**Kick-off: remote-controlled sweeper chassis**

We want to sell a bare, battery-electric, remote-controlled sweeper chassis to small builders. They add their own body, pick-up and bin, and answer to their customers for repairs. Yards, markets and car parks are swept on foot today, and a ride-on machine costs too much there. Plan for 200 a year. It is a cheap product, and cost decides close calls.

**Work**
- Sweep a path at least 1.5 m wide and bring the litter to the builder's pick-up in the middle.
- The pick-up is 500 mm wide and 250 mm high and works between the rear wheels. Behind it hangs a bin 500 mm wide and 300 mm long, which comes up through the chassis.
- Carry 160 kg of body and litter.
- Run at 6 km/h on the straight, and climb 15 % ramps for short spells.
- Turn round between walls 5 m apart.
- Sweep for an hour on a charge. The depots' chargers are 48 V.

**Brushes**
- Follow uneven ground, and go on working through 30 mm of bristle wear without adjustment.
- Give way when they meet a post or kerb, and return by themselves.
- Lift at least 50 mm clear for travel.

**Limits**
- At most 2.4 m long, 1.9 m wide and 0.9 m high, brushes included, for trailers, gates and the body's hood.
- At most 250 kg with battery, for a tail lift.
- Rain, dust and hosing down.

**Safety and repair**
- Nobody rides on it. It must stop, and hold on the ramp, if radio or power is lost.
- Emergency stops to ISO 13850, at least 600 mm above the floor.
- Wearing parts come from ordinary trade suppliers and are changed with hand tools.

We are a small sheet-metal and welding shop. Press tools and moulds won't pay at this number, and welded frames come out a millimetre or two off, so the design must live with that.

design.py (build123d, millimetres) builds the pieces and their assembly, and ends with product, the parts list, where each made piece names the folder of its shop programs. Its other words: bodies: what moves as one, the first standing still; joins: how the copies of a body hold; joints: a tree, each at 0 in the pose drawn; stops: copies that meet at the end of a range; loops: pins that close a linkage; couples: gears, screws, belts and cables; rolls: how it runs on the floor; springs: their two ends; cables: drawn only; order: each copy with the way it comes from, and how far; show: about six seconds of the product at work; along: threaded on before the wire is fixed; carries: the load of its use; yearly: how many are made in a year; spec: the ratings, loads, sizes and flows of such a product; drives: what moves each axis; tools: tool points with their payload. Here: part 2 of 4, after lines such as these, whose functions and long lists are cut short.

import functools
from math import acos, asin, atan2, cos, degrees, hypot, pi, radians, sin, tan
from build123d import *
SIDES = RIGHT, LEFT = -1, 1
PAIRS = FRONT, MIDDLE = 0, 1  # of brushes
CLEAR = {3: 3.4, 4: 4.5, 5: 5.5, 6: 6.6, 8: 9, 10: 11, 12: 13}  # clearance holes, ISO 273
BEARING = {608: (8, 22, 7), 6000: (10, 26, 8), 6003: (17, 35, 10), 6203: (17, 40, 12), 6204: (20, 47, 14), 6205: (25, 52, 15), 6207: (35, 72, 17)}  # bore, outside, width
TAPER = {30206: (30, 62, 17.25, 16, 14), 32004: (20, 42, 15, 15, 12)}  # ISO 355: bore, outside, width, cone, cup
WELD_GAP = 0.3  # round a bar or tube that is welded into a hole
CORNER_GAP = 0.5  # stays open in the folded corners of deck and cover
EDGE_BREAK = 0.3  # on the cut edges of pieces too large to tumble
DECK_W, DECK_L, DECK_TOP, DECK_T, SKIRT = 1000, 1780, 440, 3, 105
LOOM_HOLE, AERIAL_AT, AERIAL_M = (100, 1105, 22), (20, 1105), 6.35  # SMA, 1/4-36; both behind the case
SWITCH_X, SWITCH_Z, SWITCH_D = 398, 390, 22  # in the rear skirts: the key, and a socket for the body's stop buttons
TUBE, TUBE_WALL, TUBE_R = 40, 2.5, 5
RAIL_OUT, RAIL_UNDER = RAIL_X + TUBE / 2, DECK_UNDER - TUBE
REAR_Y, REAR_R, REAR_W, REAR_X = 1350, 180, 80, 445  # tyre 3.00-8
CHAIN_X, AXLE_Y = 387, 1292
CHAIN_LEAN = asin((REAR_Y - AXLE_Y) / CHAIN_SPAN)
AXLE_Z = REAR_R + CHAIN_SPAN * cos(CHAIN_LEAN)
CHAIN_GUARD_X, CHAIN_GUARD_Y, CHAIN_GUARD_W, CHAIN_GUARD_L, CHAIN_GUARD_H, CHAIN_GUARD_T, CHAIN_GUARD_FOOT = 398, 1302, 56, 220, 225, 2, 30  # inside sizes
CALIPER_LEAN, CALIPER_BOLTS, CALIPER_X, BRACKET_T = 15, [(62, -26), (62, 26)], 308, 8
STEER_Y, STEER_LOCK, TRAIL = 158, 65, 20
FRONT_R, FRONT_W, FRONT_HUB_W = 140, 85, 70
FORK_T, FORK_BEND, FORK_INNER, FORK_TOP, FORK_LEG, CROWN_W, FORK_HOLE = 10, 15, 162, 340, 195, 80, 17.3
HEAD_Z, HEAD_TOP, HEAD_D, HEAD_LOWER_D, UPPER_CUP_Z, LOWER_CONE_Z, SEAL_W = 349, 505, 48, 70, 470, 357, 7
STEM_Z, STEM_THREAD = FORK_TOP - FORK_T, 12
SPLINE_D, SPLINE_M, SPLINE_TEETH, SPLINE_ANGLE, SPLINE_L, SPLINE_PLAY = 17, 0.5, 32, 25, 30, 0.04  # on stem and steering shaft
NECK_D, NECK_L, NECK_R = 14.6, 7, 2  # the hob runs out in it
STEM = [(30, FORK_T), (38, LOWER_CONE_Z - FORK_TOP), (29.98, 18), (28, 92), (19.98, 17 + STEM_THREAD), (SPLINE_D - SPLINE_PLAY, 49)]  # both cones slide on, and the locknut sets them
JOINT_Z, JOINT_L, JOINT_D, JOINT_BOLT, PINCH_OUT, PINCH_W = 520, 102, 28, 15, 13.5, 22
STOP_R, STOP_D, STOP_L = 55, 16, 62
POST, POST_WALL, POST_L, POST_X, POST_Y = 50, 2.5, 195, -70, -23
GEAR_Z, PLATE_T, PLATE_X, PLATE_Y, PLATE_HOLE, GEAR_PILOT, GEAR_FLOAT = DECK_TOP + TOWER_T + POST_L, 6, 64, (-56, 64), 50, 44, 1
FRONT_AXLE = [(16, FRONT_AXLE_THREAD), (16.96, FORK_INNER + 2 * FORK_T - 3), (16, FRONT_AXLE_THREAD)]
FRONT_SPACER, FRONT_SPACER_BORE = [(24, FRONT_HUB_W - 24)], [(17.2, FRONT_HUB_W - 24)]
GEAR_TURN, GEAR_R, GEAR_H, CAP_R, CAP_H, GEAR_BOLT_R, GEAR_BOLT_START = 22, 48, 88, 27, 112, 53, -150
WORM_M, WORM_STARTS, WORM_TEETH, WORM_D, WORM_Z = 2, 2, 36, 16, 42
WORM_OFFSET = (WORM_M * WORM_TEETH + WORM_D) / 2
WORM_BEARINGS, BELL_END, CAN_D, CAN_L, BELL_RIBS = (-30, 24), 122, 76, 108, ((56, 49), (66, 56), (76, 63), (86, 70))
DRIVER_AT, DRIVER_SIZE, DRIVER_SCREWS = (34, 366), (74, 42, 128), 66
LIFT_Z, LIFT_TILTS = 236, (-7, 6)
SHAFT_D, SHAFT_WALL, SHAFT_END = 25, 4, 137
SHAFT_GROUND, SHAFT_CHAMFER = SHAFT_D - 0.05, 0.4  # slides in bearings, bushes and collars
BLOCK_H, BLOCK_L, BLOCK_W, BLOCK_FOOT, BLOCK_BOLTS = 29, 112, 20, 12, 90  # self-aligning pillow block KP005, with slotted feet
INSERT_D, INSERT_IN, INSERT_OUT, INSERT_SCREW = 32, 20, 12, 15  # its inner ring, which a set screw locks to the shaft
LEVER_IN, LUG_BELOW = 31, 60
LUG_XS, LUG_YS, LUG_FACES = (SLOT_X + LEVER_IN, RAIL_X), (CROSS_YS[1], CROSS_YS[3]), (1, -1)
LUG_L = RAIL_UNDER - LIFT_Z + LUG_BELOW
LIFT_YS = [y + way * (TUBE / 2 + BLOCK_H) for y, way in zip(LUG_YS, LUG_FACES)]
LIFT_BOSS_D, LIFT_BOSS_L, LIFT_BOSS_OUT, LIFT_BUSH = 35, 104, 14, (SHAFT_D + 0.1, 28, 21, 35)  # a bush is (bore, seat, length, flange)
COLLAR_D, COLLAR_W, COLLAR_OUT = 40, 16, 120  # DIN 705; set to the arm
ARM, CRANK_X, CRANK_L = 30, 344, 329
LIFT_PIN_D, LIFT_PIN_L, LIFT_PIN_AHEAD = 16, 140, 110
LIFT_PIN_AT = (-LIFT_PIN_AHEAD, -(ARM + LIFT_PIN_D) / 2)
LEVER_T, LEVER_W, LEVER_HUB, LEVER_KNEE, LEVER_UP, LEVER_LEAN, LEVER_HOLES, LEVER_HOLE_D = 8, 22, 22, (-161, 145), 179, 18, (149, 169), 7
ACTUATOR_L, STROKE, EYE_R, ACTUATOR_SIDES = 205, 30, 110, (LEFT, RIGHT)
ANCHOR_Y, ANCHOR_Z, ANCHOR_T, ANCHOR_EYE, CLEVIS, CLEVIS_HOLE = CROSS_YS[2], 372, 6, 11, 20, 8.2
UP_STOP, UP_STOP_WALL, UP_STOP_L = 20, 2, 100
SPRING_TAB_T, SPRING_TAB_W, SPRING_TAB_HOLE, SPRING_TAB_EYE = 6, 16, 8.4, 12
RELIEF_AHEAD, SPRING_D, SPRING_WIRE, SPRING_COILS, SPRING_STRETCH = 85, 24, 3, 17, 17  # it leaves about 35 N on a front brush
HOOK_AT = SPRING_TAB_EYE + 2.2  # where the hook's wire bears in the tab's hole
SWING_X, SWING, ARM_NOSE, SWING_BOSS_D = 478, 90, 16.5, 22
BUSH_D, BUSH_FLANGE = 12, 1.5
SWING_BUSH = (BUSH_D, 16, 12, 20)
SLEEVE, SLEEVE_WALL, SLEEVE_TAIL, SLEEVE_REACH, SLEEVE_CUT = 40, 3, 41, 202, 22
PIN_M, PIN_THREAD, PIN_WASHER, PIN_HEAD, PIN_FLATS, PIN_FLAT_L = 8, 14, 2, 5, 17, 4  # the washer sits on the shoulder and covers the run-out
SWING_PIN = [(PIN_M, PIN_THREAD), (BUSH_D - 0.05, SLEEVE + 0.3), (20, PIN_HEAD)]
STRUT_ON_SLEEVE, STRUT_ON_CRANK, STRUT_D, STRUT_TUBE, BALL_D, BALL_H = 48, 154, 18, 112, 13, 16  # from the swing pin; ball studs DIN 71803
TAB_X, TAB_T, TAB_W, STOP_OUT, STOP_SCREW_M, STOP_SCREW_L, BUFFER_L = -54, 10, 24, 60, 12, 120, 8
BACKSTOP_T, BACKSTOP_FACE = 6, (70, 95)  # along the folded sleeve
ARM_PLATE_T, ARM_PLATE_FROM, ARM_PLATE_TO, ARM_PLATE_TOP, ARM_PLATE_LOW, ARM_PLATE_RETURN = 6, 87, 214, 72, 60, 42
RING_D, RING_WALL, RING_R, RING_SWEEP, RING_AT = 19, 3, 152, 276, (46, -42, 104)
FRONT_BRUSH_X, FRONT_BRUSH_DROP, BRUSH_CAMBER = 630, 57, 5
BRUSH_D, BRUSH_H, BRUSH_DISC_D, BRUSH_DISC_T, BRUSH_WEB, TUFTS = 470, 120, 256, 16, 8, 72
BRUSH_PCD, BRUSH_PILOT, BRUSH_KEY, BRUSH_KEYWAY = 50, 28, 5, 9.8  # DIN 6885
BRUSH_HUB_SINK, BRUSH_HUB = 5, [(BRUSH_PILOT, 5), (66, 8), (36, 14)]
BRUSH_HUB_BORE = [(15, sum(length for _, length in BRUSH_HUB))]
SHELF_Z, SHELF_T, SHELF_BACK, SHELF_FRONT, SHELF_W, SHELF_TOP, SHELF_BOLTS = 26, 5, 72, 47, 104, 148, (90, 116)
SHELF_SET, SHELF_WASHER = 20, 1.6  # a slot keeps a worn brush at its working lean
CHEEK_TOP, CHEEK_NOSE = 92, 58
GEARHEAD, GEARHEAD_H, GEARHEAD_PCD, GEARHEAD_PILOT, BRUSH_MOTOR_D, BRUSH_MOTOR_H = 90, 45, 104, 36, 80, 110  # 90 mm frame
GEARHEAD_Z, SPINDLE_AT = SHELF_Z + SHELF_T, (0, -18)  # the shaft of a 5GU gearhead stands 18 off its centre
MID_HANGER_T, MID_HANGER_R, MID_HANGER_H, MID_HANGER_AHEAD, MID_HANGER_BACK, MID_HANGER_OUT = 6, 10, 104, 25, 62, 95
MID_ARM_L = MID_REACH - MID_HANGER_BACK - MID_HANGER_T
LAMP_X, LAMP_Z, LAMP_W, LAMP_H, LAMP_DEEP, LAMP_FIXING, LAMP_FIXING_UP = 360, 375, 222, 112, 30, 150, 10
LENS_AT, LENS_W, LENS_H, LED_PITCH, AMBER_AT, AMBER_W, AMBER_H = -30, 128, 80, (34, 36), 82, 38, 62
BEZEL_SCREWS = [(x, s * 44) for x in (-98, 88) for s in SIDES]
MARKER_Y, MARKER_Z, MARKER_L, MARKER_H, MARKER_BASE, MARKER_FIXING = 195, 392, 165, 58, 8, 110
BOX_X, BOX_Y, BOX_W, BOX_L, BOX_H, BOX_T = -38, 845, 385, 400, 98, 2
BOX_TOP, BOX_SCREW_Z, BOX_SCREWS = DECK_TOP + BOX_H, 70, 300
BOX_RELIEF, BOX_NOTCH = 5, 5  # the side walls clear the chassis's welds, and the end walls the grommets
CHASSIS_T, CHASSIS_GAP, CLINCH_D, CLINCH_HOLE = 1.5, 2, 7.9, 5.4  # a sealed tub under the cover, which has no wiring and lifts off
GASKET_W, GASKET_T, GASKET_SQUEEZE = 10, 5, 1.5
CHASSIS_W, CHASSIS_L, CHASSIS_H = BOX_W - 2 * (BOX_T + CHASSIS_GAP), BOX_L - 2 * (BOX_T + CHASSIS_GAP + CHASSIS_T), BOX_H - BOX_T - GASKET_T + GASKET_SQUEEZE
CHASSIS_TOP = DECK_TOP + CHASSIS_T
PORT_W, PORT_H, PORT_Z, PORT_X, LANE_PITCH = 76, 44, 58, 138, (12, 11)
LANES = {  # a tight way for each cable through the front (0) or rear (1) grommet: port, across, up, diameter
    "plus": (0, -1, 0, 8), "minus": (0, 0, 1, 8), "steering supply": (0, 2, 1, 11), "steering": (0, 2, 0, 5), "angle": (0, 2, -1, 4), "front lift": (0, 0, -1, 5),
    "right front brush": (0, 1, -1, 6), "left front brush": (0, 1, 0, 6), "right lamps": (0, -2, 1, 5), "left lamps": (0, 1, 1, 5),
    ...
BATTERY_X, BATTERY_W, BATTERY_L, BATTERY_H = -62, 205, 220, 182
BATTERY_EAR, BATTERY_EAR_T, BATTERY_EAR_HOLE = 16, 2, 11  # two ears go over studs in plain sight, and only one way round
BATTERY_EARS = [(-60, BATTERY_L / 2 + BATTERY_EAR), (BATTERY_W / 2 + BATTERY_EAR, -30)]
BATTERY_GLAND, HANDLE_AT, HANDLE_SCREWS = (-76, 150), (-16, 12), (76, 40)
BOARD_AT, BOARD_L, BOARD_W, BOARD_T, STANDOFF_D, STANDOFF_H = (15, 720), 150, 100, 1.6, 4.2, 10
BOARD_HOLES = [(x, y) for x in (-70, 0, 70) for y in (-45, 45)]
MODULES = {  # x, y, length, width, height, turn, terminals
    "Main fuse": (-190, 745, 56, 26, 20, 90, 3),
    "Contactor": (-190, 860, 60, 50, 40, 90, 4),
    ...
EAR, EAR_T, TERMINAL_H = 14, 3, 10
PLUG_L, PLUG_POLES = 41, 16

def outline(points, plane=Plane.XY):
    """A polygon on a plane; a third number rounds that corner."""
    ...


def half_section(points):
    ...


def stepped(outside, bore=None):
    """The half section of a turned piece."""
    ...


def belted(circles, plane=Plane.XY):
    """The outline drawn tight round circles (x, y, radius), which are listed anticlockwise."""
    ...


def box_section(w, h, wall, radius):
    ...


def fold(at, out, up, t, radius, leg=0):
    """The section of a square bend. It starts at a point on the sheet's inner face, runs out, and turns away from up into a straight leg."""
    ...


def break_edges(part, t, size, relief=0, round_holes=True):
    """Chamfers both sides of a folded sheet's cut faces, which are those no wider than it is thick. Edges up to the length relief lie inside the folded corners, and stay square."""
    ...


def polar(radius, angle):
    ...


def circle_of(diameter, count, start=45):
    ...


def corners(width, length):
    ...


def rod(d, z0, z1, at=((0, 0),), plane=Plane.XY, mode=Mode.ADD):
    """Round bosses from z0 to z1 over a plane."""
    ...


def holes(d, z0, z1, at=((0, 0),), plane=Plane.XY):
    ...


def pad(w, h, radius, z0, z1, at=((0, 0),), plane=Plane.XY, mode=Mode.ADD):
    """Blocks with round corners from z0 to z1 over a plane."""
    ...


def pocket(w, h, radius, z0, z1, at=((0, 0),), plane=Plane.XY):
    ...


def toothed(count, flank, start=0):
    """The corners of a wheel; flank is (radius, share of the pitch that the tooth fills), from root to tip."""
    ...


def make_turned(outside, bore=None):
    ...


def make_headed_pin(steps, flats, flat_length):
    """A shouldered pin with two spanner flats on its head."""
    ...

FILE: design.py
def make_steering_plate():
    """It wraps the post's rear corner. The joint goes down through it; the gear floats on it to line up with the stem, and is then screwed tight."""
    inner, behind, (front, back) = POST_X + POST / 2, POST_Y + POST / 2, PLATE_Y
    with BuildPart() as part:
        extrude(outline([(inner, front), (PLATE_X, front + 18, 4), (PLATE_X, 10, 4), (10, back, 4), (inner, back, 4), (POST_X - 5, behind + 22, 4), (POST_X - 5, behind), (inner, behind)]), PLATE_T)
        holes(PLATE_HOLE, 0, PLATE_T)
        holes(8 + 2 * GEAR_FLOAT, 0, PLATE_T, circle_of(2 * GEAR_BOLT_R, 3, GEAR_BOLT_START + GEAR_TURN))
    return part.part


def spline(play, start=0):
    """The section of the steering splines, with so much play on each flank; a positive play is the yoke's bore."""
    r = SPLINE_M * SPLINE_TEETH / 2
    involute = lambda radius: tan(angle := acos(r * cos(radians(SPLINE_ANGLE)) / radius)) - angle
    radii = (r - 0.8 * SPLINE_M, r, r + 1.05 * SPLINE_M) if play > 0 else (r - 1.25 * SPLINE_M, r, (SPLINE_D - SPLINE_PLAY) / 2)
    return toothed(SPLINE_TEETH, [(radius, 0.5 + (2 * play / SPLINE_M + (involute(r) - involute(radius)) * SPLINE_TEETH) / pi) for radius in radii], start)


def make_stem():
    top = sum(length for _, length in STEM)
    with BuildPart() as part:
        revolve(stepped(STEM), Axis.Z)
        with BuildSketch(Plane.XZ):
            with Locations((NECK_D / 2 + NECK_R, top - SPLINE_L - NECK_L / 2)):
                SlotCenterToCenter(NECK_L, 2 * NECK_R, rotation=90)
        revolve(axis=Axis.Z, mode=Mode.SUBTRACT)
        extrude(Face(Wire.make_circle(SPLINE_D, Plane.XY.offset(top))) - outline(spline(-SPLINE_PLAY / 2), Plane.XY.offset(top)), SPLINE_L, dir=(0, 0, -1), mode=Mode.SUBTRACT)
    return part.part


def make_fork():
    """Flat bar, bent to a U. The crown's underside is z = 0."""
    half = FORK_INNER / 2 - FORK_BEND
    with BuildPart() as part:
        pad(2 * half, CROWN_W, 0, 0, FORK_T)
        for s in SIDES:
            extrude(fold((s * half, 0, 0), (s, 0, 0), (0, 0, 1), FORK_T, FORK_BEND, FORK_LEG), CROWN_W / 2, both=True)
        holes(STEM[0][0] + WELD_GAP, 0, FORK_T)
        holes(STOP_D + WELD_GAP, 0, FORK_T, [(STOP_R, 0)])
        holes(FORK_HOLE, -FORK_INNER, FORK_INNER, [(TRAIL, FRONT_R - STEM_Z)], Plane.YZ)
    return part.part


def make_front_axle():
    return make_turned(FRONT_AXLE)


def make_front_spacer():
    return make_turned(FRONT_SPACER, FRONT_SPACER_BORE)


def make_taper_ring(code, cup):
    """The cone with its rollers, or the cup. The cone's back face is z = 0."""
    d, outside, width, cone, ring = TAPER[code]
    wide, narrow = outside / 2 - 1.5, outside / 2 - 4.5
    with BuildPart() as part:
        if cup:
            revolve(half_section([(wide + 0.05, width - ring), (outside / 2, width - ring), (outside / 2, width), (narrow + 0.05, width)]), Axis.Z)
        else:
            top = narrow + 3 * (width - cone + 0.5) / ring
            revolve(half_section([(d / 2, 0), (d / 2 + 6, 0), (wide, width - ring), (top, cone - 0.5), (d / 2 + 3, cone - 0.5), (d / 2 + 3, cone), (d / 2, cone)]), Axis.Z)
    return part.part


def make_shaft_seal(shaft, bore):
    """DIN 3760, its closed face on z = 0."""
    r, outer = shaft / 2, bore / 2
    with BuildPart() as part:
        revolve(half_section([(r + 0.8, 0), (outer, 0), (outer, SEAL_W), (outer - 2, SEAL_W), (outer - 2, 2), (r + 2.5, 2), (r + 2.5, 6), (r + 0.5, 6), (r - 0.4, 5), (r + 0.8, 3)]), Axis.Z)
    return part.part


def make_locknut():
    """GUK 20 x 1, with a nylon ring. A tubular socket sets it."""
    with BuildPart() as part:
        revolve(half_section([(10, 0), (13, 0), (16, 2), (16, 6), (13.5, 6), (13.5, 9.6), (10, 9.6)]), Axis.Z)
        pocket(4, 4, 0, 0, 6, circle_of(32, 4, 0))
    return part.part


def make_universal_joint():
    """Each yoke is splined and slit, slides to the tower's height, and is pinched by its bolt."""
    middle, hub = JOINT_L / 2, 30
    with BuildPart() as part:
        for z, plane, way in ((0, Plane.YZ, 1), (JOINT_L, Plane.XZ, -1)):
            root, bolt = z + way * hub, [(PINCH_OUT, z + way * JOINT_BOLT)]
            pad(JOINT_D, JOINT_D, 9, z, root)
            pad(16, 24, 4, -PINCH_W / 2, PINCH_W / 2, bolt, Plane.XZ)
            for s in SIDES:
                extrude(belted([(0, root, 6), (0, middle, 10)], plane.offset(s * 11)), 6 * s)
                holes(14, s * PINCH_W / 2, s * JOINT_D, bolt, Plane.XZ)
            rod(12, -18, 18, [(0, middle)], plane)
            extrude(outline(spline(0.01), Plane.XY.offset(z)), hub - 1, dir=(0, 0, way), mode=Mode.SUBTRACT)
            pocket(JOINT_D, 2, 0, z, root - way, [(JOINT_D / 2, 0)])
            holes(CLEAR[8], 0, PINCH_W / 2, bolt, Plane.XZ)
            holes(8, -PINCH_W / 2, 0, bolt, Plane.XZ)
    return part.part


# Steering gear: z = 0 on its plate, the worm along x

WORM_PLANE = Plane((0, -WORM_OFFSET, WORM_Z), x_dir=(0, 1, 0), z_dir=(1, 0, 0))
GEAR_BOLTS = circle_of(2 * GEAR_BOLT_R, 3, GEAR_BOLT_START)
CAN_BOLTS = circle_of(100, 2, 50)


def make_steering_housing():
    along = Axis(WORM_PLANE.origin, WORM_PLANE.z_dir)
    section = Plane(WORM_PLANE.origin, x_dir=(0, 1, 0), z_dir=(0, 0, -1))
    with BuildPart() as part:
        revolve(half_section([(0, 18), (GEAR_R - 3, 18), (GEAR_R, 22), (GEAR_R, 48), (GEAR_R - 1.5, 50), (GEAR_R - 1.5, GEAR_H, 8), (CAP_R, GEAR_H + 3), (CAP_R, CAP_H, 4),
                              (15, CAP_H), (15, CAP_H + 4), (0, CAP_H + 4)]), Axis.Z)
        rod(16, 0, 30, GEAR_BOLTS)
        for k in range(3):
            rib = Plane.XZ.rotated((0, 0, GEAR_BOLT_START + 120 * k))
            extrude(outline([(20, 28), (GEAR_BOLT_R + 2, 28), (GEAR_R + 2, GEAR_H), (CAP_R + 2, CAP_H - 4), (20, CAP_H - 4)], rib), 3, both=True)
        pad(18, 30, 4, 70, CAP_H + 2, [(40, 0)])
        revolve(outline([(0, -36), (13, -36), (17, -32), (17, 42, 30), (36, 96, 12), (36, 104), (CAN_D / 2 + 2, 106), (CAN_D / 2 + 2, BELL_END), (0, BELL_END)], section), along)
        extrude(belted([(*CAN_BOLTS[0], 10), (0.1, 0, 36), (*CAN_BOLTS[1], 10), (-0.1, 0, 36)], WORM_PLANE.offset(BELL_END - 14)), 14)
        for z, d in BELL_RIBS:
            rod(d, z, z + 3, plane=WORM_PLANE)
        web = Plane(WORM_PLANE.origin, x_dir=WORM_PLANE.z_dir, z_dir=WORM_PLANE.z_dir.cross(WORM_PLANE.from_local_coords(CAN_BOLTS[1]) - WORM_PLANE.origin))
        extrude(outline([(30, 12), (62, 34, 12), (80, 62, 5), (BELL_END - 12, 56), (BELL_END - 12, 12)], web), 4, both=True)
        rod(9, -6, 6, [(84, 53)], web)
        rod(12, -GEAR_R - 8, -40, [(14, 50)], Plane.YZ.rotated((0, 0, -50)))  # grease plug
        revolve(half_section([(0, 18), (41, 18), (41, 60), (17.5, 60), (17.5, 72), (23, 72), (23, CAP_H - 8), (8.7, CAP_H - 8), (8.7, CAP_H + 4), (0, CAP_H + 4)]), Axis.Z, mode=Mode.SUBTRACT)
        revolve(outline([(0, -32), (10, -32), (10, -30), (13, -30), (13, -22), (11, -22), (11, 24), (13, 24), (13, 46), (31, 98), (31, BELL_END), (0, BELL_END)], section), along, mode=Mode.SUBTRACT)
        holes(8, 0, 18, GEAR_BOLTS)
        holes(6, BELL_END - 14, BELL_END, CAN_BOLTS, WORM_PLANE)
    return part.part


def make_steering_lid():
    with BuildPart() as part:
        revolve(half_section([(8.7, -5), (GEAR_PILOT / 2, -5), (GEAR_PILOT / 2, 8), (40, 12), (44, 12), (44, 18), (40.9, 18), (40.9, 22), (17.5, 22), (17.5, 12), (14, 12), (14, 8), (8.7, 8)]), Axis.Z)
    return part.part


def make_steering_shaft():
    """With the worm wheel's steel hub and the sensor's magnet."""
    bottom = JOINT_Z + JOINT_L - 27 - GEAR_Z
    with BuildPart() as part:
        extrude(outline(spline(-SPLINE_PLAY / 2, -GEAR_TURN), Plane.XY.offset(bottom)), SPLINE_L)
        rod(SPLINE_D, bottom + SPLINE_L, 0)
        rod(SPLINE_D, 0, CAP_H + 30)
        rod(12, CAP_H + 30, CAP_H + 40)
        rod(22, 22, 60)
        rod(52, WORM_Z - 3, WORM_Z + 3)
        rod(26, 82, 92)
    return part.part


def make_worm_wheel():
    """A polymer ring moulded round the hub."""
    r, face = WORM_M * WORM_TEETH / 2, 14
    twist = degrees(face / 2 * WORM_M * WORM_STARTS / WORM_D / r)
    with BuildPart() as part:
        loft([outline(toothed(WORM_TEETH, [(r - 2.6, 0.5), (r + 1.2, 0.12)], 180 / WORM_TEETH + s * twist), Plane.XY.offset(WORM_Z + s * face / 2)) for s in SIDES], ruled=True)
        holes(44, WORM_Z - face, WORM_Z + face)
        holes(52, WORM_Z - 3, WORM_Z + 3)
    return part.part


def make_worm():
    """Two starts, right-handed."""
    lead = pi * WORM_M * WORM_STARTS
    with BuildPart() as part:
        thread = Plane.XY.offset(-1.5 * lead) * Face(Wire(Edge.make_ellipse(WORM_D / 2 + 1.6, 5.4)))
        add(Solid.extrude_linear_with_rotation(thread, (0, 0, 0), (0, 0, 3 * lead), 1080))
        rod(10, WORM_BEARINGS[0], -1.5 * lead)
        rod(10, 1.5 * lead, BELL_END - 10)
    return part.part


def make_steering_armature():
    with BuildPart() as part:
        rod(8, -10, CAN_L - 4)
        rod(20, -10, 14)
        extrude(outline(toothed(12, [(18, 0.7), (26, 0.85)]), Plane.XY.offset(22)), 64)
    return part.part


def make_steering_motor():
    """The can with its magnets."""
    r = CAN_D / 2
    with BuildPart() as part:
        extrude(belted([(*CAN_BOLTS[0], 10), (0.1, 0, 36), (*CAN_BOLTS[1], 10), (-0.1, 0, 36)]), 4)
        revolve(half_section([(0, 0), (r, 0), (r, CAN_L - 6, 8), (15, CAN_L - 6), (15, CAN_L, 2), (0, CAN_L)]), Axis.Z)
        pad(22, 20, 4, 6, 28, [(0, r + 4)])
        revolve(half_section([(0, 0), (r - 3, 0), (r - 3, 20), (27, 20), (27, 88), (r - 3, 88), (r - 3, CAN_L - 11), (11, CAN_L - 11), (11, CAN_L - 3), (0, CAN_L - 3)]), Axis.Z, mode=Mode.SUBTRACT)
        holes(CLEAR[6], 0, 4, CAN_BOLTS)
    return part.part


def make_steering_driver():
    w, deep, h = DRIVER_SIZE
    with BuildPart() as part:
        pad(w - 20, DRIVER_SCREWS + 20, 5, 0, 3)
        pad(w, deep, 4, 3, h - 8)
        pad(w + 6, deep + 6, 6, h - 8, h)
        pocket(4, 6, 0, 12, h - 16, [(x, deep / 2) for x in range(-25, 26, 10)])
        holes(CLEAR[6], 0, 3, [(0, s * DRIVER_SCREWS / 2) for s in SIDES])
    return part.part


# Brush lift and swing arms

def make_lift_lug():
    """A post under the frame for a pillow block; the shaft's height is z = 0."""
    with BuildPart() as part:
        extrude(Plane.XY.offset(-LUG_BELOW) * box_section(TUBE, TUBE, TUBE_WALL, TUBE_R), LUG_L)
        holes(CLEAR[8], -TUBE, TUBE, [(0, s * BLOCK_BOLTS / 2) for s in SIDES], Plane.XZ)
    return part.part


def make_pillow_block():
    """The shaft runs along z, and the foot lies toward -y."""
    with BuildPart() as part:
        pad(BLOCK_L, BLOCK_FOOT, 0, -BLOCK_W / 2, BLOCK_W / 2, [(0, BLOCK_FOOT / 2 - BLOCK_H)])
        pad(2 * BLOCK_H - 2, BLOCK_H, 0, -BLOCK_W / 2, BLOCK_W / 2, [(0, -BLOCK_H / 2)])
        rod(2 * BLOCK_H - 2, -BLOCK_W / 2, BLOCK_W / 2)
        holes(INSERT_D + 0.2, -BLOCK_W, BLOCK_W)
        pocket(13, 10, 4.9, BLOCK_H - BLOCK_FOOT, BLOCK_H, [(s * BLOCK_BOLTS / 2, 0) for s in SIDES], Plane.XZ)
    return part.part


def make_pillow_block_ring():
    """z runs outboard from the block's middle."""
    with BuildPart() as part:
        rod(INSERT_D, -INSERT_IN, INSERT_OUT)
        holes(SHAFT_D, -INSERT_IN, INSERT_OUT)
        holes(5, 0, INSERT_D, [(0, -INSERT_SCREW)], Plane.YZ)
    return part.part


def make_set_collar():
    with BuildPart() as part:
        rod(COLLAR_D, 0, COLLAR_W)
        holes(SHAFT_D, 0, COLLAR_W)
        holes(8, 0, COLLAR_D, [(0, COLLAR_W / 2)], Plane.YZ)
    return part.part


def make_actuator_lug():
    """Welded under the third cross member; the pin is at the origin."""
    half, top, eye = TUBE / 2 - TUBE_R, RAIL_UNDER - ANCHOR_Z, ANCHOR_EYE
    with BuildPart() as part:
        extrude(outline([(-half, top), (-eye, -eye, eye - 2), (eye, -eye, eye - 2), (half, top)]), ANCHOR_T)
        holes(CLEVIS_HOLE, 0, ANCHOR_T)
    return part.part


def make_up_stop():
    with BuildPart() as part:
        extrude(box_section(UP_STOP, UP_STOP, UP_STOP_WALL, 1.5 * UP_STOP_WALL), UP_STOP_L)
    return part.part


def make_lift_boss():
    return make_ring(LIFT_BUSH[1], LIFT_BOSS_D, LIFT_BOSS_L)


def make_swing_boss():
    return make_ring(SWING_BUSH[1], SWING_BOSS_D, ARM)


def shaft_profile(pair):
    """The (radius, z) corners of a cross shaft's ground outside."""
    r, length = SHAFT_GROUND / 2, 2 * (LUG_XS[pair] + SHAFT_END)
    return [(r - SHAFT_CHAMFER, 0), (r, SHAFT_CHAMFER), (r, length - SHAFT_CHAMFER), (r - SHAFT_CHAMFER, length)]


def make_cross_shaft(pair):
    outside, bore = shaft_profile(pair), SHAFT_D / 2 - SHAFT_WALL
    with BuildPart() as part:
        revolve(half_section(outside + [(bore, outside[-1][1]), (bore, 0)]), Axis.Z)
    return part.part


def make_tie_tube():
    """The front pair's cross shaft."""
    return make_cross_shaft(FRONT)


def make_middle_shaft():
    return make_cross_shaft(MIDDLE)


def make_tube_cap():
    """Its head lies above z = 0."""
    with BuildPart() as part:
        rod(SHAFT_D - 1, 0, 3)
        fillet(part.edges().group_by(Axis.Z)[-1], 1.5)
        rod(SHAFT_D - 2 * SHAFT_WALL + 0.04, -12, 0)
    return part.part


def make_lift_pin():
    with BuildPart() as part:
        rod(LIFT_PIN_D, 0, LIFT_PIN_L)
    return part.part


def make_swing_pin():
    return make_headed_pin(SWING_PIN, PIN_FLATS, PIN_FLAT_L)


def make_crank():
    """z runs forward from the cross shaft, which lies along x; +x is outboard. It is coped to its boss and mitred to the arm."""
    with BuildPart() as part:
        extrude(box_section(ARM, ARM, TUBE_WALL, TUBE_R), CRANK_L + ARM)
        split(bisect_by=Plane((0, 0, CRANK_L), z_dir=(1, 0, 1)), keep=Keep.BOTTOM)
        holes(LIFT_BOSS_D + WELD_GAP, -ARM, ARM, plane=Plane.YZ)
    return part.part


def make_middle_arm():
    """Placed like the crank."""
    with BuildPart() as part:
        extrude(box_section(ARM, ARM, TUBE_WALL, TUBE_R), MID_ARM_L)
        holes(LIFT_BOSS_D + WELD_GAP, -ARM, ARM, plane=Plane.YZ)
    return part.part


ANCHOR_R, ANCHOR_RISE = hypot(ANCHOR_Y - LIFT_YS[FRONT], ANCHOR_Z - LIFT_Z), degrees(atan2(ANCHOR_Z - LIFT_Z, ANCHOR_Y - LIFT_YS[FRONT]))  # the same from both shafts


def spread(out):
    """The angle at a cross shaft between the actuator's two pins, with its rod so far out."""
    return degrees(acos((EYE_R ** 2 + ANCHOR_R ** 2 - (ACTUATOR_L + out) ** 2) / (2 * EYE_R * ANCHOR_R)))


def rod_out(angle):
    return (Vector(polar(EYE_R, angle)) - Vector(ANCHOR_R, 0)).length - ACTUATOR_L


SPREADS = (spread(0), 90 - ANCHOR_RISE - LIFT_TILTS[MIDDLE])


def lifter_arms(pin, eye):
    """A hub on the cross shaft, with an arm to the lift pin and one to the actuator's eye."""
    extrude([belted([(0, 0, LEVER_HUB), (*end, radius)]) for end, radius in ((pin, LIFT_PIN_D), (eye, ANCHOR_EYE))], LEVER_T)
    holes(SHAFT_D + WELD_GAP, 0, LEVER_T)
    holes(LIFT_PIN_D + WELD_GAP, 0, LEVER_T, [pin])
    holes(CLEVIS_HOLE, 0, LEVER_T, [eye])


def make_lifter():
    with BuildPart() as part:
        lifter_arms(LIFT_PIN_AT, (0, EYE_R))
    return part.part


def make_lift_lever(edge_break=EDGE_BREAK):
    """The front left lifter. Its blade stands up through the deck, shows the lift's position, and has two holes for the body's linkage."""
    half, blade = LEVER_W / 2, Plane.XY.shift_origin(LEVER_KNEE).rotated((0, 0, -LEVER_LEAN))
    with BuildPart() as part:
        extrude([outline([(-half, 0), (half, 0), (half, LEVER_UP, 2), (-half, LEVER_UP, 2)], blade), belted([(0, 0, LEVER_HUB - 6), (*LEVER_KNEE, half + 1)])], LEVER_T)
        holes(LEVER_HOLE_D, 0, LEVER_T, [(0, y) for y in LEVER_HOLES], blade)
        lifter_arms(tuple(Vector(LIFT_PIN_AT).rotate(Axis.Z, LIFT_TILTS[FRONT]))[:2], polar(EYE_R, ANCHOR_RISE + SPREADS[FRONT]))
        if edge_break:
            chamfer([edge for face in part.faces().filter_by(Plane.XY) for edge in face.outer_wire().edges()], edge_break)
    return part.part


def make_actuator_body():
    """The rear pin is the origin; the rod runs along z."""
    with BuildPart() as part:
        pad(CLEVIS, CLEVIS, 2, -10, 30)
        extrude(belted([(0, 0, 19), (-36, 0, 21)], Plane.XY.offset(30)), 24)
        rod(30, 54, ACTUATOR_L - 42)
        rod(38, 54, 128, [(-36, 0)])
        holes(18.2, 60, ACTUATOR_L)
        pocket(ANCHOR_T + 0.6, CLEVIS, 0, -10, 26)
        holes(CLEVIS_HOLE, -CLEVIS, CLEVIS, plane=Plane.YZ)
    return part.part


def make_actuator_rod():
    """Drawn right in."""
    with BuildPart() as part:
        rod(18, 62, ACTUATOR_L - 30)
        pad(CLEVIS, CLEVIS, 2, ACTUATOR_L - 30, ACTUATOR_L + 10)
        pocket(LEVER_T + 0.6, CLEVIS, 0, ACTUATOR_L - 25, ACTUATOR_L + 10)
        holes(CLEVIS_HOLE, -CLEVIS, CLEVIS, [(0, ACTUATOR_L)], Plane.YZ)
    return part.part


def make_arm_tube():
    """z runs outward from the swing pin, which lies along x; +y is rearward. The round nose lets the sleeve fold back."""
    root = CRANK_X - SWING_X
    with BuildPart() as part:
        extrude(Plane.XY.offset(root - ARM) * box_section(ARM, ARM, TUBE_WALL, TUBE_R), 2 * ARM - root)
        split(bisect_by=Plane((0, 0, root), z_dir=(0, -1, 1)), keep=Keep.TOP)
        with BuildSketch(Plane.YZ):
            Rectangle(2 * ARM, 2 * ARM, align=(Align.CENTER, Align.MIN))
            Circle(ARM_NOSE, mode=Mode.SUBTRACT)
        extrude(amount=ARM, both=True, mode=Mode.SUBTRACT)
        holes(SWING_BOSS_D + WELD_GAP, -ARM, ARM, plane=Plane.YZ)
    return part.part


def make_sleeve():
    """Placed like the arm tube. Its rear wall is cut away where it folds over the arm."""
    with BuildPart() as part:
        extrude(Plane.XY.offset(-SLEEVE_TAIL) * box_section(SLEEVE, SLEEVE, SLEEVE_WALL, 1.5 * SLEEVE_WALL), SLEEVE_TAIL + SLEEVE_REACH)
        pocket(SLEEVE, 10, 0, -SLEEVE_TAIL, SLEEVE_CUT, [(0, SLEEVE / 2)])
        holes(BUSH_D + 0.1, -SLEEVE, SLEEVE, plane=Plane.YZ)
    return part.part


def make_spring_tab():
    """It takes a ball stud of a gas spring, or a hook of a relief spring."""
    with BuildPart() as part:
        with BuildSketch():
            Rectangle(SPRING_TAB_W, SPRING_TAB_EYE, align=(Align.CENTER, Align.MIN))
            with Locations((0, SPRING_TAB_EYE)):
                Circle(SPRING_TAB_W / 2)
                Circle(SPRING_TAB_HOLE / 2, mode=Mode.SUBTRACT)
        extrude(amount=SPRING_TAB_T)
    return part.part


def stop_blade(root):
    """From a tube's front face out past the stop screw's axis, which is the origin."""
    half = TAB_W / 2
    return outline([(-half, STOP_OUT - root), (-half, -half, 6), (half, -half, 6), (half, STOP_OUT - root)])


def make_stop_tab():
    """On the arm; the stop screw in it sets how far forward the brush stands."""
    with BuildPart() as part:
        extrude(stop_blade(ARM / 2), TAB_T)
        holes(STOP_SCREW_M, 0, TAB_T)
    return part.part


def make_stop_lug():
    """On the sleeve; it lands on the buffer."""
    with BuildPart() as part:
        extrude(stop_blade(SLEEVE / 2), TAB_T)
    return part.part


def make_stop_screw():
    with BuildPart() as part:
        rod(STOP_SCREW_M, 0, STOP_SCREW_L)
        extrude(hexagon(6), 6, mode=Mode.SUBTRACT)
    return part.part


def make_stop_buffer():
    with BuildPart() as part:
        rod(STOP_SCREW_M + 4, 0, BUFFER_L)
        fillet(part.edges().group_by(Axis.Z)[-1], 2)
    return part.part


def make_back_stop():
    """About the swing pin, x outward. It braces the corner of crank and arm, and the folded sleeve lands on its edge."""
    crank, arm, sleeve, (near, far) = CRANK_X + ARM / 2 - SWING_X, ARM / 2, -SLEEVE / 2, BACKSTOP_FACE
    with BuildPart() as part:
        extrude(outline([(crank + 8, arm), (sleeve - 36, arm), (sleeve - 28, near - 4, 6), (sleeve, near), (sleeve, far, 3), (crank, near - 10), (crank, arm + 8)]), BACKSTOP_T)
    return part.part


def make_ball_stud():
    """Its collar lies on z = 0."""
    with BuildPart() as part:
        rod(8, -16, BALL_H)
        extrude(hexagon(11), 4)
        with Locations((0, 0, BALL_H)):
            Sphere(BALL_D / 2)
    return part.part


def make_swing_spring():
    """A gas spring, from one ball's centre along z to the other's; its sockets open toward +x."""
    ends = [(0, 0), (0, STRUT_L)]
    with BuildPart() as part:
        rod(8, 0, STRUT_L)
        rod(STRUT_D, 20, 20 + STRUT_TUBE)
        rod(STRUT_D, -9, 5, ends, Plane.YZ)
        holes(BALL_D, -BALL_D / 2, 5, ends, Plane.YZ)
    return part.part


def make_relief_spring():
    return make_ring(SPRING_D - 2 * SPRING_WIRE, SPRING_D, SPRING_L)


def make_arm_plate(side):
    """About the swing pin. The motor bracket is bolted to its face, and the guard is welded into its return. Folded back, it lies under the skirt."""
    t, low = ARM_PLATE_T, -SLEEVE / 2
    height, end = ARM_PLATE_TOP - low, ARM_PLATE_TO - 2 * t
    face = Plane.XZ.offset(SLEEVE / 2)
    with BuildPart() as part:
        extrude(outline([(ARM_PLATE_FROM, low), (end, low), (end, ARM_PLATE_TOP), (end - 40, ARM_PLATE_TOP), (ARM_PLATE_FROM, ARM_PLATE_LOW, 6)], face), t)
        extrude(fold((end, -SLEEVE / 2, low + height / 2), (1, 0, 0), (0, -1, 0), t, t, ARM_PLATE_RETURN), height / 2, both=True)
        seat = brush_seat(LEFT)
        holes(CLEAR[8], 0, t, [(p.X, p.Z) for p in [(seat * Pos(0, 0, z)).position for z in SHELF_BOLTS]], face)
        ring = (seat * Pos(RING_AT[0], RING_AT[1] + RING_R, RING_AT[2])).position
        holes(RING_D + 0.8, end, ARM_PLATE_TO, [(ring.Y, ring.Z + (ring.X - ARM_PLATE_TO + t / 2) * tan(radians(BRUSH_CAMBER)))], Plane.YZ)
        if side == RIGHT:
            mirror(about=Plane.YZ, mode=Mode.REPLACE)
    return part.part


def make_arm_plate_left():
    return make_arm_plate(LEFT)


def make_arm_plate_right():
    return make_arm_plate(RIGHT)


def make_ring_guard():
    with BuildPart() as part:
        with BuildSketch(Plane.XZ):
            with Locations((RING_R, 0)):
                Circle(RING_D / 2)
                Circle(RING_D / 2 - RING_WALL, mode=Mode.SUBTRACT)
        revolve(axis=Axis.Z, revolution_arc=RING_SWEEP)
    return part.part

# Brush units: z runs up the motor's axis from the brush disc, the bracket's back toward +y

def make_motor_bracket():
    t = SHELF_T
    inner, half, low = SHELF_BACK - t, SHELF_W / 2 - 2 * t, GEARHEAD_Z + t
    with BuildPart() as part:
        extrude(outline([(-half, low), (half, low), (half, SHELF_TOP, 6), (-half, SHELF_TOP, 6)], Plane.XZ.offset(-SHELF_BACK)), t)
        extrude(fold((0, inner, low), (0, 0, -1), (0, 1, 0), t, t, 2), half, both=True)
        pad(SHELF_W, SHELF_FRONT + inner - t - 2, 0, SHELF_Z, GEARHEAD_Z, [(0, (inner - t - 2 - SHELF_FRONT) / 2)])
        for s in SIDES:
            extrude(fold((s * half, inner, (low + CHEEK_TOP) / 2), (s, 0, 0), (0, 1, 0), t, t), (CHEEK_TOP - low) / 2, both=True)
            cheek = [(inner - t, low), (-20, low), (-20, CHEEK_NOSE + 12, 14), (inner - t, CHEEK_TOP)]
            extrude(outline(cheek, Plane.YZ.offset(s * (half + t))), t, dir=(s, 0, 0))
        holes(GEARHEAD_PILOT + 1, SHELF_Z, GEARHEAD_Z, [SPINDLE_AT])
        holes(CLEAR[6], SHELF_Z, GEARHEAD_Z, circle_of(GEARHEAD_PCD, 4))
        with BuildSketch(Plane.XZ.offset(-SHELF_BACK)):
            with Locations((0, (sum(SHELF_BOLTS) + SHELF_SET) / 2)):
                SlotCenterToCenter(SHELF_BOLTS[1] - SHELF_BOLTS[0] + SHELF_SET, CLEAR[8], rotation=90)
        extrude(amount=t, mode=Mode.SUBTRACT)
    return part.part


def make_middle_hanger():
    """z = 0 on the motor bracket's back, x rearward. It turns out behind the unit to the arm's end, and is the same either way up."""
    t, pitch = MID_HANGER_T, SHELF_BOLTS[1] - SHELF_BOLTS[0]
    end, half = MID_HANGER_BACK - MID_HANGER_R, MID_HANGER_H / 2
    with BuildPart() as part:
        extrude(outline([(-MID_HANGER_AHEAD, 10 - half, 8), (end, -half), (end, half), (-MID_HANGER_AHEAD, half - 10, 8)]), t)
        extrude(fold((end, 0, 0), (1, 0, 0), (0, 0, 1), t, MID_HANGER_R, MID_HANGER_OUT - MID_HANGER_R), half, both=True)
        holes(CLEAR[8], 0, t, [(0, k * pitch) for k in (-1, 0, 1)])
    return part.part


def make_gearhead():
    with BuildPart() as part:
        pad(GEARHEAD, GEARHEAD, 6, 0, GEARHEAD_H)
        chamfer(part.edges().group_by(Axis.Z)[-1], 1)
        rod(GEARHEAD_PILOT, -3, 0, [SPINDLE_AT])
        holes(17.1, -3, 30, [SPINDLE_AT])
        holes(CLEAR[6], 0, GEARHEAD_H, circle_of(GEARHEAD_PCD, 4))
    return part.part


def make_brush_motor():
    r, h = BRUSH_MOTOR_D / 2, BRUSH_MOTOR_H
    with BuildPart() as part:
        revolve(half_section([(0, 0), (r, 0), (r, h - 32), (r - 0.8, h - 31), (r, h - 30), (r, h, 2.5), (13, h), (13, h + 4, 1.5), (0, h + 4)]), Axis.Z)
        rod(13, -r - 4, r + 4, [(0, h - 16)], Plane.YZ)
    return part.part


def make_gearhead_shaft():
    """15 mm, with a 5 mm key and an M6 end thread."""
    shoulder = BRUSH_HUB_BORE[0][1] - BRUSH_HUB_SINK
    with BuildPart() as part:
        rod(17, shoulder, GEARHEAD_Z + 29.8)
        rod(14.98, 1 - BRUSH_HUB_SINK, shoulder)
        pad(BRUSH_KEY, 18, BRUSH_KEY / 2 - 0.01, 5, 9.5, [(0, 10)], Plane.YZ)
        holes(6, 1 - BRUSH_HUB_SINK, 16)
    return part.part


def make_brush_hub():
    top = BRUSH_HUB_BORE[0][1]
    with BuildPart() as part:
        revolve(stepped(BRUSH_HUB, BRUSH_HUB_BORE), Axis.Z)
        holes(6, 0, top, circle_of(BRUSH_PCD, 3, 60))
        pocket(BRUSH_KEYWAY, BRUSH_KEY, 0, 0, top, [(BRUSH_KEYWAY / 2, 0)])
    return part.part


def make_brush_disc():
    r = BRUSH_DISC_D / 2
    with BuildPart() as part:
        revolve(half_section([(BRUSH_PILOT / 2 + 0.2, 0), (r - 16, 0), (r - 15, 1.5), (r - 6, 1.5, 5), (r, -BRUSH_DISC_T), (78, -BRUSH_DISC_T), (70, -BRUSH_WEB), (BRUSH_PILOT / 2 + 0.2, -BRUSH_WEB)]), Axis.Z)
        holes(CLEAR[6], -BRUSH_WEB, 0, circle_of(BRUSH_PCD, 3, 60))
    return part.part


def make_bristles():
    top, tip = BRUSH_DISC_D / 2 - 3, BRUSH_D / 2
    with BuildPart() as part:
        loft([outline(toothed(TUFTS, [(r - deep, 0.8), (r, 0.4)]), Plane.XY.offset(z)) for r, deep, z in ((top, 8, -BRUSH_DISC_T), (tip, 5, -BRUSH_H))], ruled=True)
        revolve(half_section([(0, -BRUSH_DISC_T), (88, -BRUSH_DISC_T), (tip - 55, -BRUSH_H), (0, -BRUSH_H)]), Axis.Z, mode=Mode.SUBTRACT)
    return part.part


# Lamps: z = 0 on the skirt, x outboard on the head lamps and rearward on the markers

def make_lamp_body():
    with BuildPart() as part:
        pad(LAMP_W, LAMP_H, 14, 0, LAMP_DEEP)
        fillet(part.edges().group_by(Axis.Z)[-1], 6)
        pad(LENS_W + 10, LENS_H + 10, 12, LAMP_DEEP, LAMP_DEEP + 2, [(LENS_AT, 0)])
        pocket(LENS_W, LENS_H, 8, 16, LAMP_DEEP + 2, [(LENS_AT, 0)])
        pocket(AMBER_W + 10, AMBER_H + 8, 10, LAMP_DEEP - 6, LAMP_DEEP, [(AMBER_AT, 0)])
        holes(6, 0, 12, LAMP_INSERTS)
        holes(4, LAMP_DEEP - 12, LAMP_DEEP, BEZEL_SCREWS)
        holes(9, LAMP_DEEP, LAMP_DEEP + 2, BEZEL_SCREWS)
    return part.part


def make_lamp_lens():
    """Six LEDs, each in its reflector."""
    with BuildPart() as part:
        pad(LENS_W, LENS_H, 8, 16, LAMP_DEEP + 4)
        fillet(part.edges().group_by(Axis.Z)[-1], 2)
        with Locations((0, 0, LAMP_DEEP + 4)):
            with GridLocations(*LED_PITCH, 3, 2):
                Cone(6, 14, 8, align=(Align.CENTER, Align.CENTER, Align.MAX), mode=Mode.SUBTRACT)
        rod(8, LAMP_DEEP - 4, LAMP_DEEP + 1, [(i * LED_PITCH[0], j * LED_PITCH[1] / 2) for i in (-1, 0, 1) for j in SIDES])
    return part.part


def make_indicator_lens():
    with BuildPart() as part:
        pad(AMBER_W, AMBER_H, 7, LAMP_DEEP - 6, LAMP_DEEP + 5)
        fillet(part.edges().group_by(Axis.Z)[-1], 3)
        pocket(22, 11, 2, LAMP_DEEP + 3, LAMP_DEEP + 5, [(0, y) for y in (-16, 0, 16)])
    return part.part


def make_marker_base():
    with BuildPart() as part:
        pad(MARKER_L, MARKER_H, 6, 0, MARKER_BASE)
        holes(5, 0, MARKER_BASE, [(s * MARKER_FIXING / 2, 0) for s in SIDES])
    return part.part


def make_marker_lens(length, dome=0):
    """A dome of that length covers the LEDs at its rear end."""
    with BuildPart() as part:
        pad(length, MARKER_H - 8, 4, 0, 14)
        fillet(part.edges().group_by(Axis.Z)[-1], 3)
        pocket(length - 14, 2, 0, 13, 14, [(0, y) for y in (-12, 0, 12)])
        if dome:
            pad(dome, 32, 4, 0, 20, [((length - dome) / 2 - 4, 0)])
            fillet(part.edges().group_by(Axis.Z)[-1], 2)
    return part.part


# Control case and battery

def module_place(name):
    x, y, *_, turn, _ = MODULES[name]
    return Pos(x, y, CHASSIS_TOP) * Rot(0, 0, turn)


def module_feet(name):
    return [module_place(name) * Pos(s * (MODULES[name][2] + EAR) / 2, 0, EAR_T) for s in SIDES]


def module_terminals(name):
    _, _, length, _, _, _, count = MODULES[name]
    return [((k + 0.5) * length / count - length / 2, 0) for k in range(count)]


def make_module(name):
    """A bought electric unit with two screw ears and a row of terminals; the wide ones are finned."""
    _, _, length, width, height, _, _ = MODULES[name]
    with BuildPart() as part:
        pad(length + 2 * EAR, min(width, 30), 3, 0, EAR_T)
        pad(length, width, 3, 0, height)
        if width > 60:
            pocket(length, 4, 0, height - 8, height, [(0, s * y) for y in range(14, width // 2 - 3, 7) for s in SIDES])
        rod(7, height, height + TERMINAL_H, module_terminals(name))
        holes(CLEAR[4], 0, EAR_T, [(s * (length + EAR) / 2, 0) for s in SIDES])
    return part.part


def make_case_chassis():
    """The tub's floor and side walls; its underside is z = 0."""
    t, half = CHASSIS_T, CHASSIS_W / 2 - 2 * CHASSIS_T
    with BuildPart() as part:
        pad(2 * half, CHASSIS_L, 0, 0, t)
        for s in SIDES:
            extrude(fold((s * half, 0, t), (s, 0, 0), (0, 0, -1), t, t, CHASSIS_H - 2 * t), CHASSIS_L / 2, both=True)
        holes(4, 0, t, [(foot.position.X - BOX_X, foot.position.Y - BOX_Y) for foot in MODULE_FEET])
        holes(STANDOFF_D, 0, t, [(x - BOX_X, y - BOX_Y) for x, y in BOARD_FEET])
        holes(CLINCH_HOLE, -BOX_W, BOX_W, [(s * BOX_SCREWS / 2, BOX_SCREW_Z) for s in SIDES], Plane.YZ)
    return part.part


def make_case_cover(edge_break=EDGE_BREAK):
    """Polished; its underside is z = 0. The end walls close the corners."""
    t, edge, leg, floor = BOX_T, 2 * BOX_T, BOX_H - 2 * BOX_T - 0.5, BOX_T - BOX_H
    side, notch = BOX_H - edge - BOX_RELIEF, (PORT_W + 2 * BOX_NOTCH, 2 * (PORT_Z + BOX_NOTCH) + PORT_H)
    with BuildPart() as part:
        pad(BOX_W - 2 * edge, BOX_L - 2 * edge, 0, 0, t)
        for s in SIDES:
            extrude(fold((s * (BOX_W / 2 - edge), 0, 0), (s, 0, 0), (0, 0, 1), t, t, 1), BOX_L / 2 - edge, both=True)
            pad(BOX_L - 2 * (t + CORNER_GAP), side - 1, 0, s * (BOX_W / 2 - t), s * BOX_W / 2, [(0, -t - (side + 1) / 2)], Plane.YZ)
            extrude(fold((0, s * (BOX_L / 2 - edge), 0), (0, s, 0), (0, 0, 1), t, t, 1), BOX_W / 2 - edge, both=True)
            pad(BOX_W, leg - 1, 0, s * (t - BOX_L / 2), -s * BOX_L / 2, [(0, -t - (leg + 1) / 2)], Plane.XZ)
        for s in SIDES:
            pocket(*notch, 10, 0, -s * BOX_L, [(s * PORT_X, floor)], Plane.XZ)
        holes(CLEAR[4], -BOX_W, BOX_W, [(s * BOX_SCREWS / 2, floor + BOX_SCREW_Z) for s in SIDES], Plane.YZ)
        holes(6, 0, t, [(BATTERY_X - BOX_X + x, y) for x, y in BATTERY_EARS])
        break_edges(part, t, edge_break, relief=4 * t, round_holes=False)  # clinch studs need sharp-edged holes
    return part.part


def make_port_plate():
    """An end wall of the tub; the port is at the origin."""
    low, high, near, far = -PORT_Z, CHASSIS_H - PORT_Z, PORT_X - CHASSIS_W / 2, PORT_X + CHASSIS_W / 2
    with BuildPart() as part:
        extrude(outline([(near, low, 2 * CHASSIS_T), (far, low, 2 * CHASSIS_T), (far, high), (near, high)]), CHASSIS_T)
        pocket(PORT_W, PORT_H, 8, 0, CHASSIS_T)
    return part.part


def make_case_seal():
    """Stuck under the cover's roof, which is z = 0; the tub's rim presses into it."""
    w, length = BOX_W - 3 * BOX_T, BOX_L - 3 * BOX_T
    with BuildPart() as part:
        pad(w, length, 0, -GASKET_T, 0)
        pocket(w - 2 * GASKET_W, length - 2 * GASKET_W, 0, -GASKET_T, 0)
    return part.part


def make_aerial():
    with BuildPart() as part:
        rod(AERIAL_M, -8, 0)
        revolve(half_section([(0, 0), (5, 0), (5, 12), (4, 14), (4, 50, 3), (0, 50)]), Axis.Z)
    return part.part


def make_clinch_nut():
    with BuildPart() as part:
        rod(CLINCH_D, 0, CHASSIS_GAP)
        rod(CLINCH_HOLE, -0.9, 0)
        holes(4, -0.9, CHASSIS_GAP)
    return part.part


def make_clinch_stud(d, length):
    with BuildPart() as part:
        rod(d, 0, length)
    return part.part


def make_grommet(k):
    """A membrane that shuts a port and grips each cable; the wall lies from z = 0 to its thickness."""
    with BuildPart() as part:
        pad(PORT_W, PORT_H, 8, 0, CHASSIS_T)
        for z in (-1.5, CHASSIS_T):
            pad(PORT_W + 5, PORT_H + 5, 10, z, z + 1.5)
        for port, across, up, d in LANES.values():
            if port == k:
                holes(d, -1.5, CHASSIS_T + 1.5, [(across * LANE_PITCH[0], up * LANE_PITCH[1])])
    return part.part


def make_deck_grommet(d):
    with BuildPart() as part:
        rod(d, 0, DECK_T)
        for z in (-1.5, DECK_T):
            rod(d + 4, z, z + 1.5)
        holes(d - 5, -1.5, DECK_T + 1.5)
    return part.part


def make_control_board():
    with BuildPart() as part:
        pad(BOARD_L, BOARD_W, 0, 0, BOARD_T)
        holes(3.2, 0, BOARD_T, BOARD_HOLES)
    return part.part


def make_switch(head_d, head_h):
    """For a 22 mm panel hole, IEC 60947-5-1."""
    with BuildPart() as part:
        rod(SWITCH_D, -14, 0)
        rod(20, -40, -14)
        rod(29, 0, 8)
        revolve(half_section([(0, 8), (9, 8), (9, 12), (head_d / 2, 12), (head_d / 2, head_h, 4), (0, head_h)]), Axis.Z)
    return part.part


def make_battery():
    """A pack in a steel case, with two ears and blind inserts for its handle."""
    lid = BATTERY_H - 14
    with BuildPart() as part:
        pad(BATTERY_W, BATTERY_L, 3, 0, lid)
        pad(BATTERY_W + 4, BATTERY_L + 4, 4, lid, BATTERY_H)
        chamfer(part.edges().group_by(Axis.Z)[-1], 1)
        rod(22, BATTERY_L / 2, BATTERY_L / 2 + 10, [BATTERY_GLAND], Plane.XZ)
        rod(7, -BATTERY_L / 2 - 4, BATTERY_L / 2 + 4, [(0, lid + 6)], Plane.XZ)
        rod(7, -BATTERY_W / 2 - 4, BATTERY_W / 2 + 4, [(s * 65, lid + 6) for s in SIDES], Plane.YZ)
        (x, _), (_, y) = BATTERY_EARS
        pad(30, 2 * BATTERY_EAR + 28, 5, 0, BATTERY_EAR_T, [(x, BATTERY_L / 2)])
        pad(2 * BATTERY_EAR + 28, 30, 5, 0, BATTERY_EAR_T, [(BATTERY_W / 2, y)])
        holes(BATTERY_EAR_HOLE, 0, BATTERY_EAR_T, BATTERY_EARS)
        holes(4, BATTERY_H - 9, BATTERY_H, HANDLE_FEET)
    return part.part


def make_battery_handle():
    """A chest handle, folded flat."""
    with BuildPart() as part:
        pad(128, 100, 10, 0, 2)
        pad(112, 86, 14, 2, 9)
        pocket(98, 72, 8, 2, 9)
        pad(100, 18, 3, 2, 12, [(0, -38)])
        holes(CLEAR[4], 0, 2, corners(*HANDLE_SCREWS))
    return part.part


def make_handle_grip():
    with BuildPart() as part:
        pad(80, 19, 2, 2, 16)
        fillet(part.edges().group_by(Axis.Z)[-1], 1.5)
        pocket(80, 7, 0, 2, 9)
    return part.part


def make_power_plug():
    """A mated pair of two-pole plugs of the SB50 size, along z."""
    with BuildPart() as part:
        pad(35, 16, 2, -PLUG_L, PLUG_L)
        pad(38, 18, 2, -10, 10)
        pocket(3, 3, 0, -PLUG_L, PLUG_L, [(0, s * 8.5) for s in SIDES])
        holes(3.6, -10, 10, [(0, s * 24) for s in SIDES], Plane.XZ)
        for end in SIDES:
            holes(8.4, end * (PLUG_L - 10), end * PLUG_L, [(s * PLUG_POLES / 2, 0) for s in SIDES])
    return part.part


def make_charge_plug():
    with BuildPart() as part:
        pad(16, 10, 2, -15, 15)
    return part.part


# Standard parts

HEXAGON = {4: (7, 2.8, 3.2, 5), 6: (10, 4, 5.2, 7), 8: (13, 5.3, 6.8, 9.2), 10: (16, 6.4, 8.4, 11.4), 12: (18, 7.5, 10.8, 14.4), 16: (24, 10, 14.8, 19.6), 20: (30, 12.5, 18, 24)}  # flats, head, nut, lock nut


def hexagon(flats):
    return outline(circle_of(flats / cos(pi / 6), 6, 0))


@functools.cache
def make_bolt(d, length):
    with BuildPart() as part:
        extrude(hexagon(HEXAGON[d][0]), HEXAGON[d][1])
        rod(d, -length, 0)
    return part.part


@functools.cache
def make_cap_screw(d, length):
    with BuildPart() as part:
        rod({6: 10, 8: 13}[d], 0, d)
        rod(d, -length, 0)
        extrude(Pos(0, 0, d / 2) * hexagon({6: 5, 8: 6}[d]), d / 2, mode=Mode.SUBTRACT)
    return part.part


@functools.cache
def make_pan_screw(d, length):
    head, height = {3: (5.6, 2.4), 4: (8, 3.1), 5: (9.5, 3.7)}[d]
    with BuildPart() as part:
        revolve(half_section([(0, -length), (d / 2, -length), (d / 2, 0), (head / 2, 0), (head / 2, height, height / 2), (0, height)]), Axis.Z)
        for size in ((d, d / 5), (d / 5, d)):
            pocket(*size, 0, height / 2, height)
    return part.part


@functools.cache
def make_nut(d, locking=False):
    flats, _, height, locked = HEXAGON[d]
    with BuildPart() as part:
        extrude(hexagon(flats), height)
        if locking:
            rod(flats * 0.9, height, locked)
        holes(d, 0, locked)
    return part.part


def make_thin_nut(d):
    with BuildPart() as part:
        extrude(hexagon(HEXAGON[d][0]), d / 2)
        holes(d, 0, d)
    return part.part


def make_set_screw(d, length):
    with BuildPart() as part:
        rod(d, -length, 0)
        extrude(hexagon(d / 2), -3, mode=Mode.SUBTRACT)
    return part.part


@functools.cache
def make_ring(bore, outside, width):
    with BuildPart() as part:
        rod(outside, 0, width)
        holes(bore, 0, width)
    return part.part


def make_bearing_ring(code, outer):
    d, outside, width = BEARING[code]
    race = d + 0.32 * (outside - d)
    return make_ring(race + 0.2, outside, width) if outer else make_ring(d, race, width)


def make_bush(bore, seat, length, flange, press):
    """The flange lies above z = 0."""
    with BuildPart() as part:
        rod(seat + press, -length, 0)
        rod(flange, 0, BUSH_FLANGE)
        holes(bore, -length, BUSH_FLANGE)
    return part.part


# Places

def facing(at, direction, x_dir=None):
    return Plane(tuple(at), x_dir=x_dir, z_dir=tuple(direction)).location


def outward(side, x, y, z):
    """z points to that side of the vehicle, y rearward."""
    return facing((side * x, y, z), (side, 0, 0), (0, 0, -side))


def edgewise(x, y=0, z=0):
    """For a plate sketched as (y, z)."""
    return facing((x, y, z), (1, 0, 0), (0, 1, 0))


def geared(side, x, y, z):
    """On a sprocket's axis, clocked to the chain."""
    return facing((side * x, y, z), (side, 0, 0), (0, cos(CHAIN_LEAN), sin(CHAIN_LEAN)))


def on_wheel(side, x):
    return geared(side, x, REAR_Y, REAR_R)


def on_shaft(side, x):
    return geared(side, x, AXLE_Y, AXLE_Z)


def on_axle(side, x=0, up=0):
    return facing((side * x, AXLE_Y, AXLE_Z + up), (side, 0, 0), (0, 0, 1))


def on_caliper(side):
    return on_axle(side, CALIPER_X) * Rot(0, 0, side * CALIPER_LEAN)


def on_front(side, x):
    return outward(side, x, STEER_Y + TRAIL, FRONT_R)


def on_stem(z):
    return Pos(0, STEER_Y, z)


def on_lift(pair, side, out):
    """On a cross shaft, so far outboard of its pillow block; x points down."""
    return LIFTS[pair] * outward(side, LUG_XS[pair] + out, 0, 0) * Rot(0, 0, 90 - 90 * side)


def on_block(pair, side):
    """y points away from the post."""
    return facing((side * LUG_XS[pair], LIFT_YS[pair], LIFT_Z), (LUG_FACES[pair], 0, 0), (0, 0, -1))


def on_lifter(pair, side):
    return LIFTS[pair] * edgewise(side * (LUG_XS[pair] - LEVER_IN) - LEVER_T / 2)


def along_arm(pair, side, x):
    return LIFTS[pair] * facing((side * x, 0, 0), (0, -1, 0), (side, 0, 0))


def on_actuator(pair):
    """From its fixed pin toward the lifter's eye; the motor lies inboard."""
    side = ACTUATOR_SIDES[pair]
    anchor, (y, z) = Vector(side * (LUG_XS[pair] - LEVER_IN), ANCHOR_Y, ANCHOR_Z), polar(EYE_R, ANCHOR_RISE + SPREADS[pair])
    return facing(anchor, Vector(anchor.X, LIFT_YS[pair] + LUG_FACES[pair] * y, LIFT_Z + z) - anchor, (side, 0, 0))


def on_swing(side):
    return LIFTS[FRONT] * Pos(side * SWING_X, -CRANK_L, 0)


def on_stop(side, x):
    return on_swing(side) * outward(side, x, -STOP_OUT, 0)


def brush_seat(side):
    """A front brush unit, from its swing pin."""
    return Pos(side * (FRONT_BRUSH_X - SWING_X), -SLEEVE / 2 - ARM_PLATE_T - SHELF_BACK, -FRONT_BRUSH_DROP) * Rot(0, side * BRUSH_CAMBER, 0)


def on_lamp(side):
    return facing((side * LAMP_X, 0, LAMP_Z), (0, -1, 0), (side, 0, 0))


def on_marker(side):
    return facing((side * DECK_W / 2, MARKER_Y, MARKER_Z), (side, 0, 0), (0, 1, 0))


def on_guard(side, x, width, y=CHAIN_GUARD_Y):
    """For a piece of a chain guard, so wide about x."""
    return edgewise(side * x - width / 2, y, DECK_TOP)


def spring_tabs(side):
    """The gas spring's, on sleeve and crank, and the relief spring's, on crank and rail."""
    low, x = TUBE_R - ARM / 2, side * CRANK_X - SPRING_TAB_T / 2
    on_crank = LIFTS[FRONT] * edgewise(x, -RELIEF_AHEAD, ARM / 2)
    return [on_swing(side) * Pos(side * STRUT_ON_SLEEVE, SLEEVE / 2, low), on_swing(side) * Pos(side * (CRANK_X - ARM / 2 - SWING_X), STRUT_ON_CRANK, low) * Rot(0, 0, side * 90),
            on_crank, edgewise(x, round(on_crank.position.Y), RAIL_UNDER) * Rot(0, 0, 180)]


def strut_ends(side):
    return [(tab * Pos(0, SPRING_TAB_EYE, -BALL_H)).position for tab in spring_tabs(side)[:2]]


def spring_ends(side):
    return [(tab * Pos(0, HOOK_AT, SPRING_TAB_T / 2)).position for tab in spring_tabs(side)[2:]]


FLIP = Rot(180, 0, 0)
LIFTS = [Pos(0, y, LIFT_Z) * Rot(tilt, 0, 0) for y, tilt in zip(LIFT_YS, LIFT_TILTS)]
ARMS = [(pair, s) for pair in PAIRS for s in SIDES]
GEAR = on_stem(GEAR_Z) * Rot(0, 0, GEAR_TURN)
WORM = GEAR * WORM_PLANE.location
ACTUATORS = [on_actuator(pair) for pair in PAIRS]
RODS = [place * Pos(0, 0, rod_out(angle)) for place, angle in zip(ACTUATORS, SPREADS)]
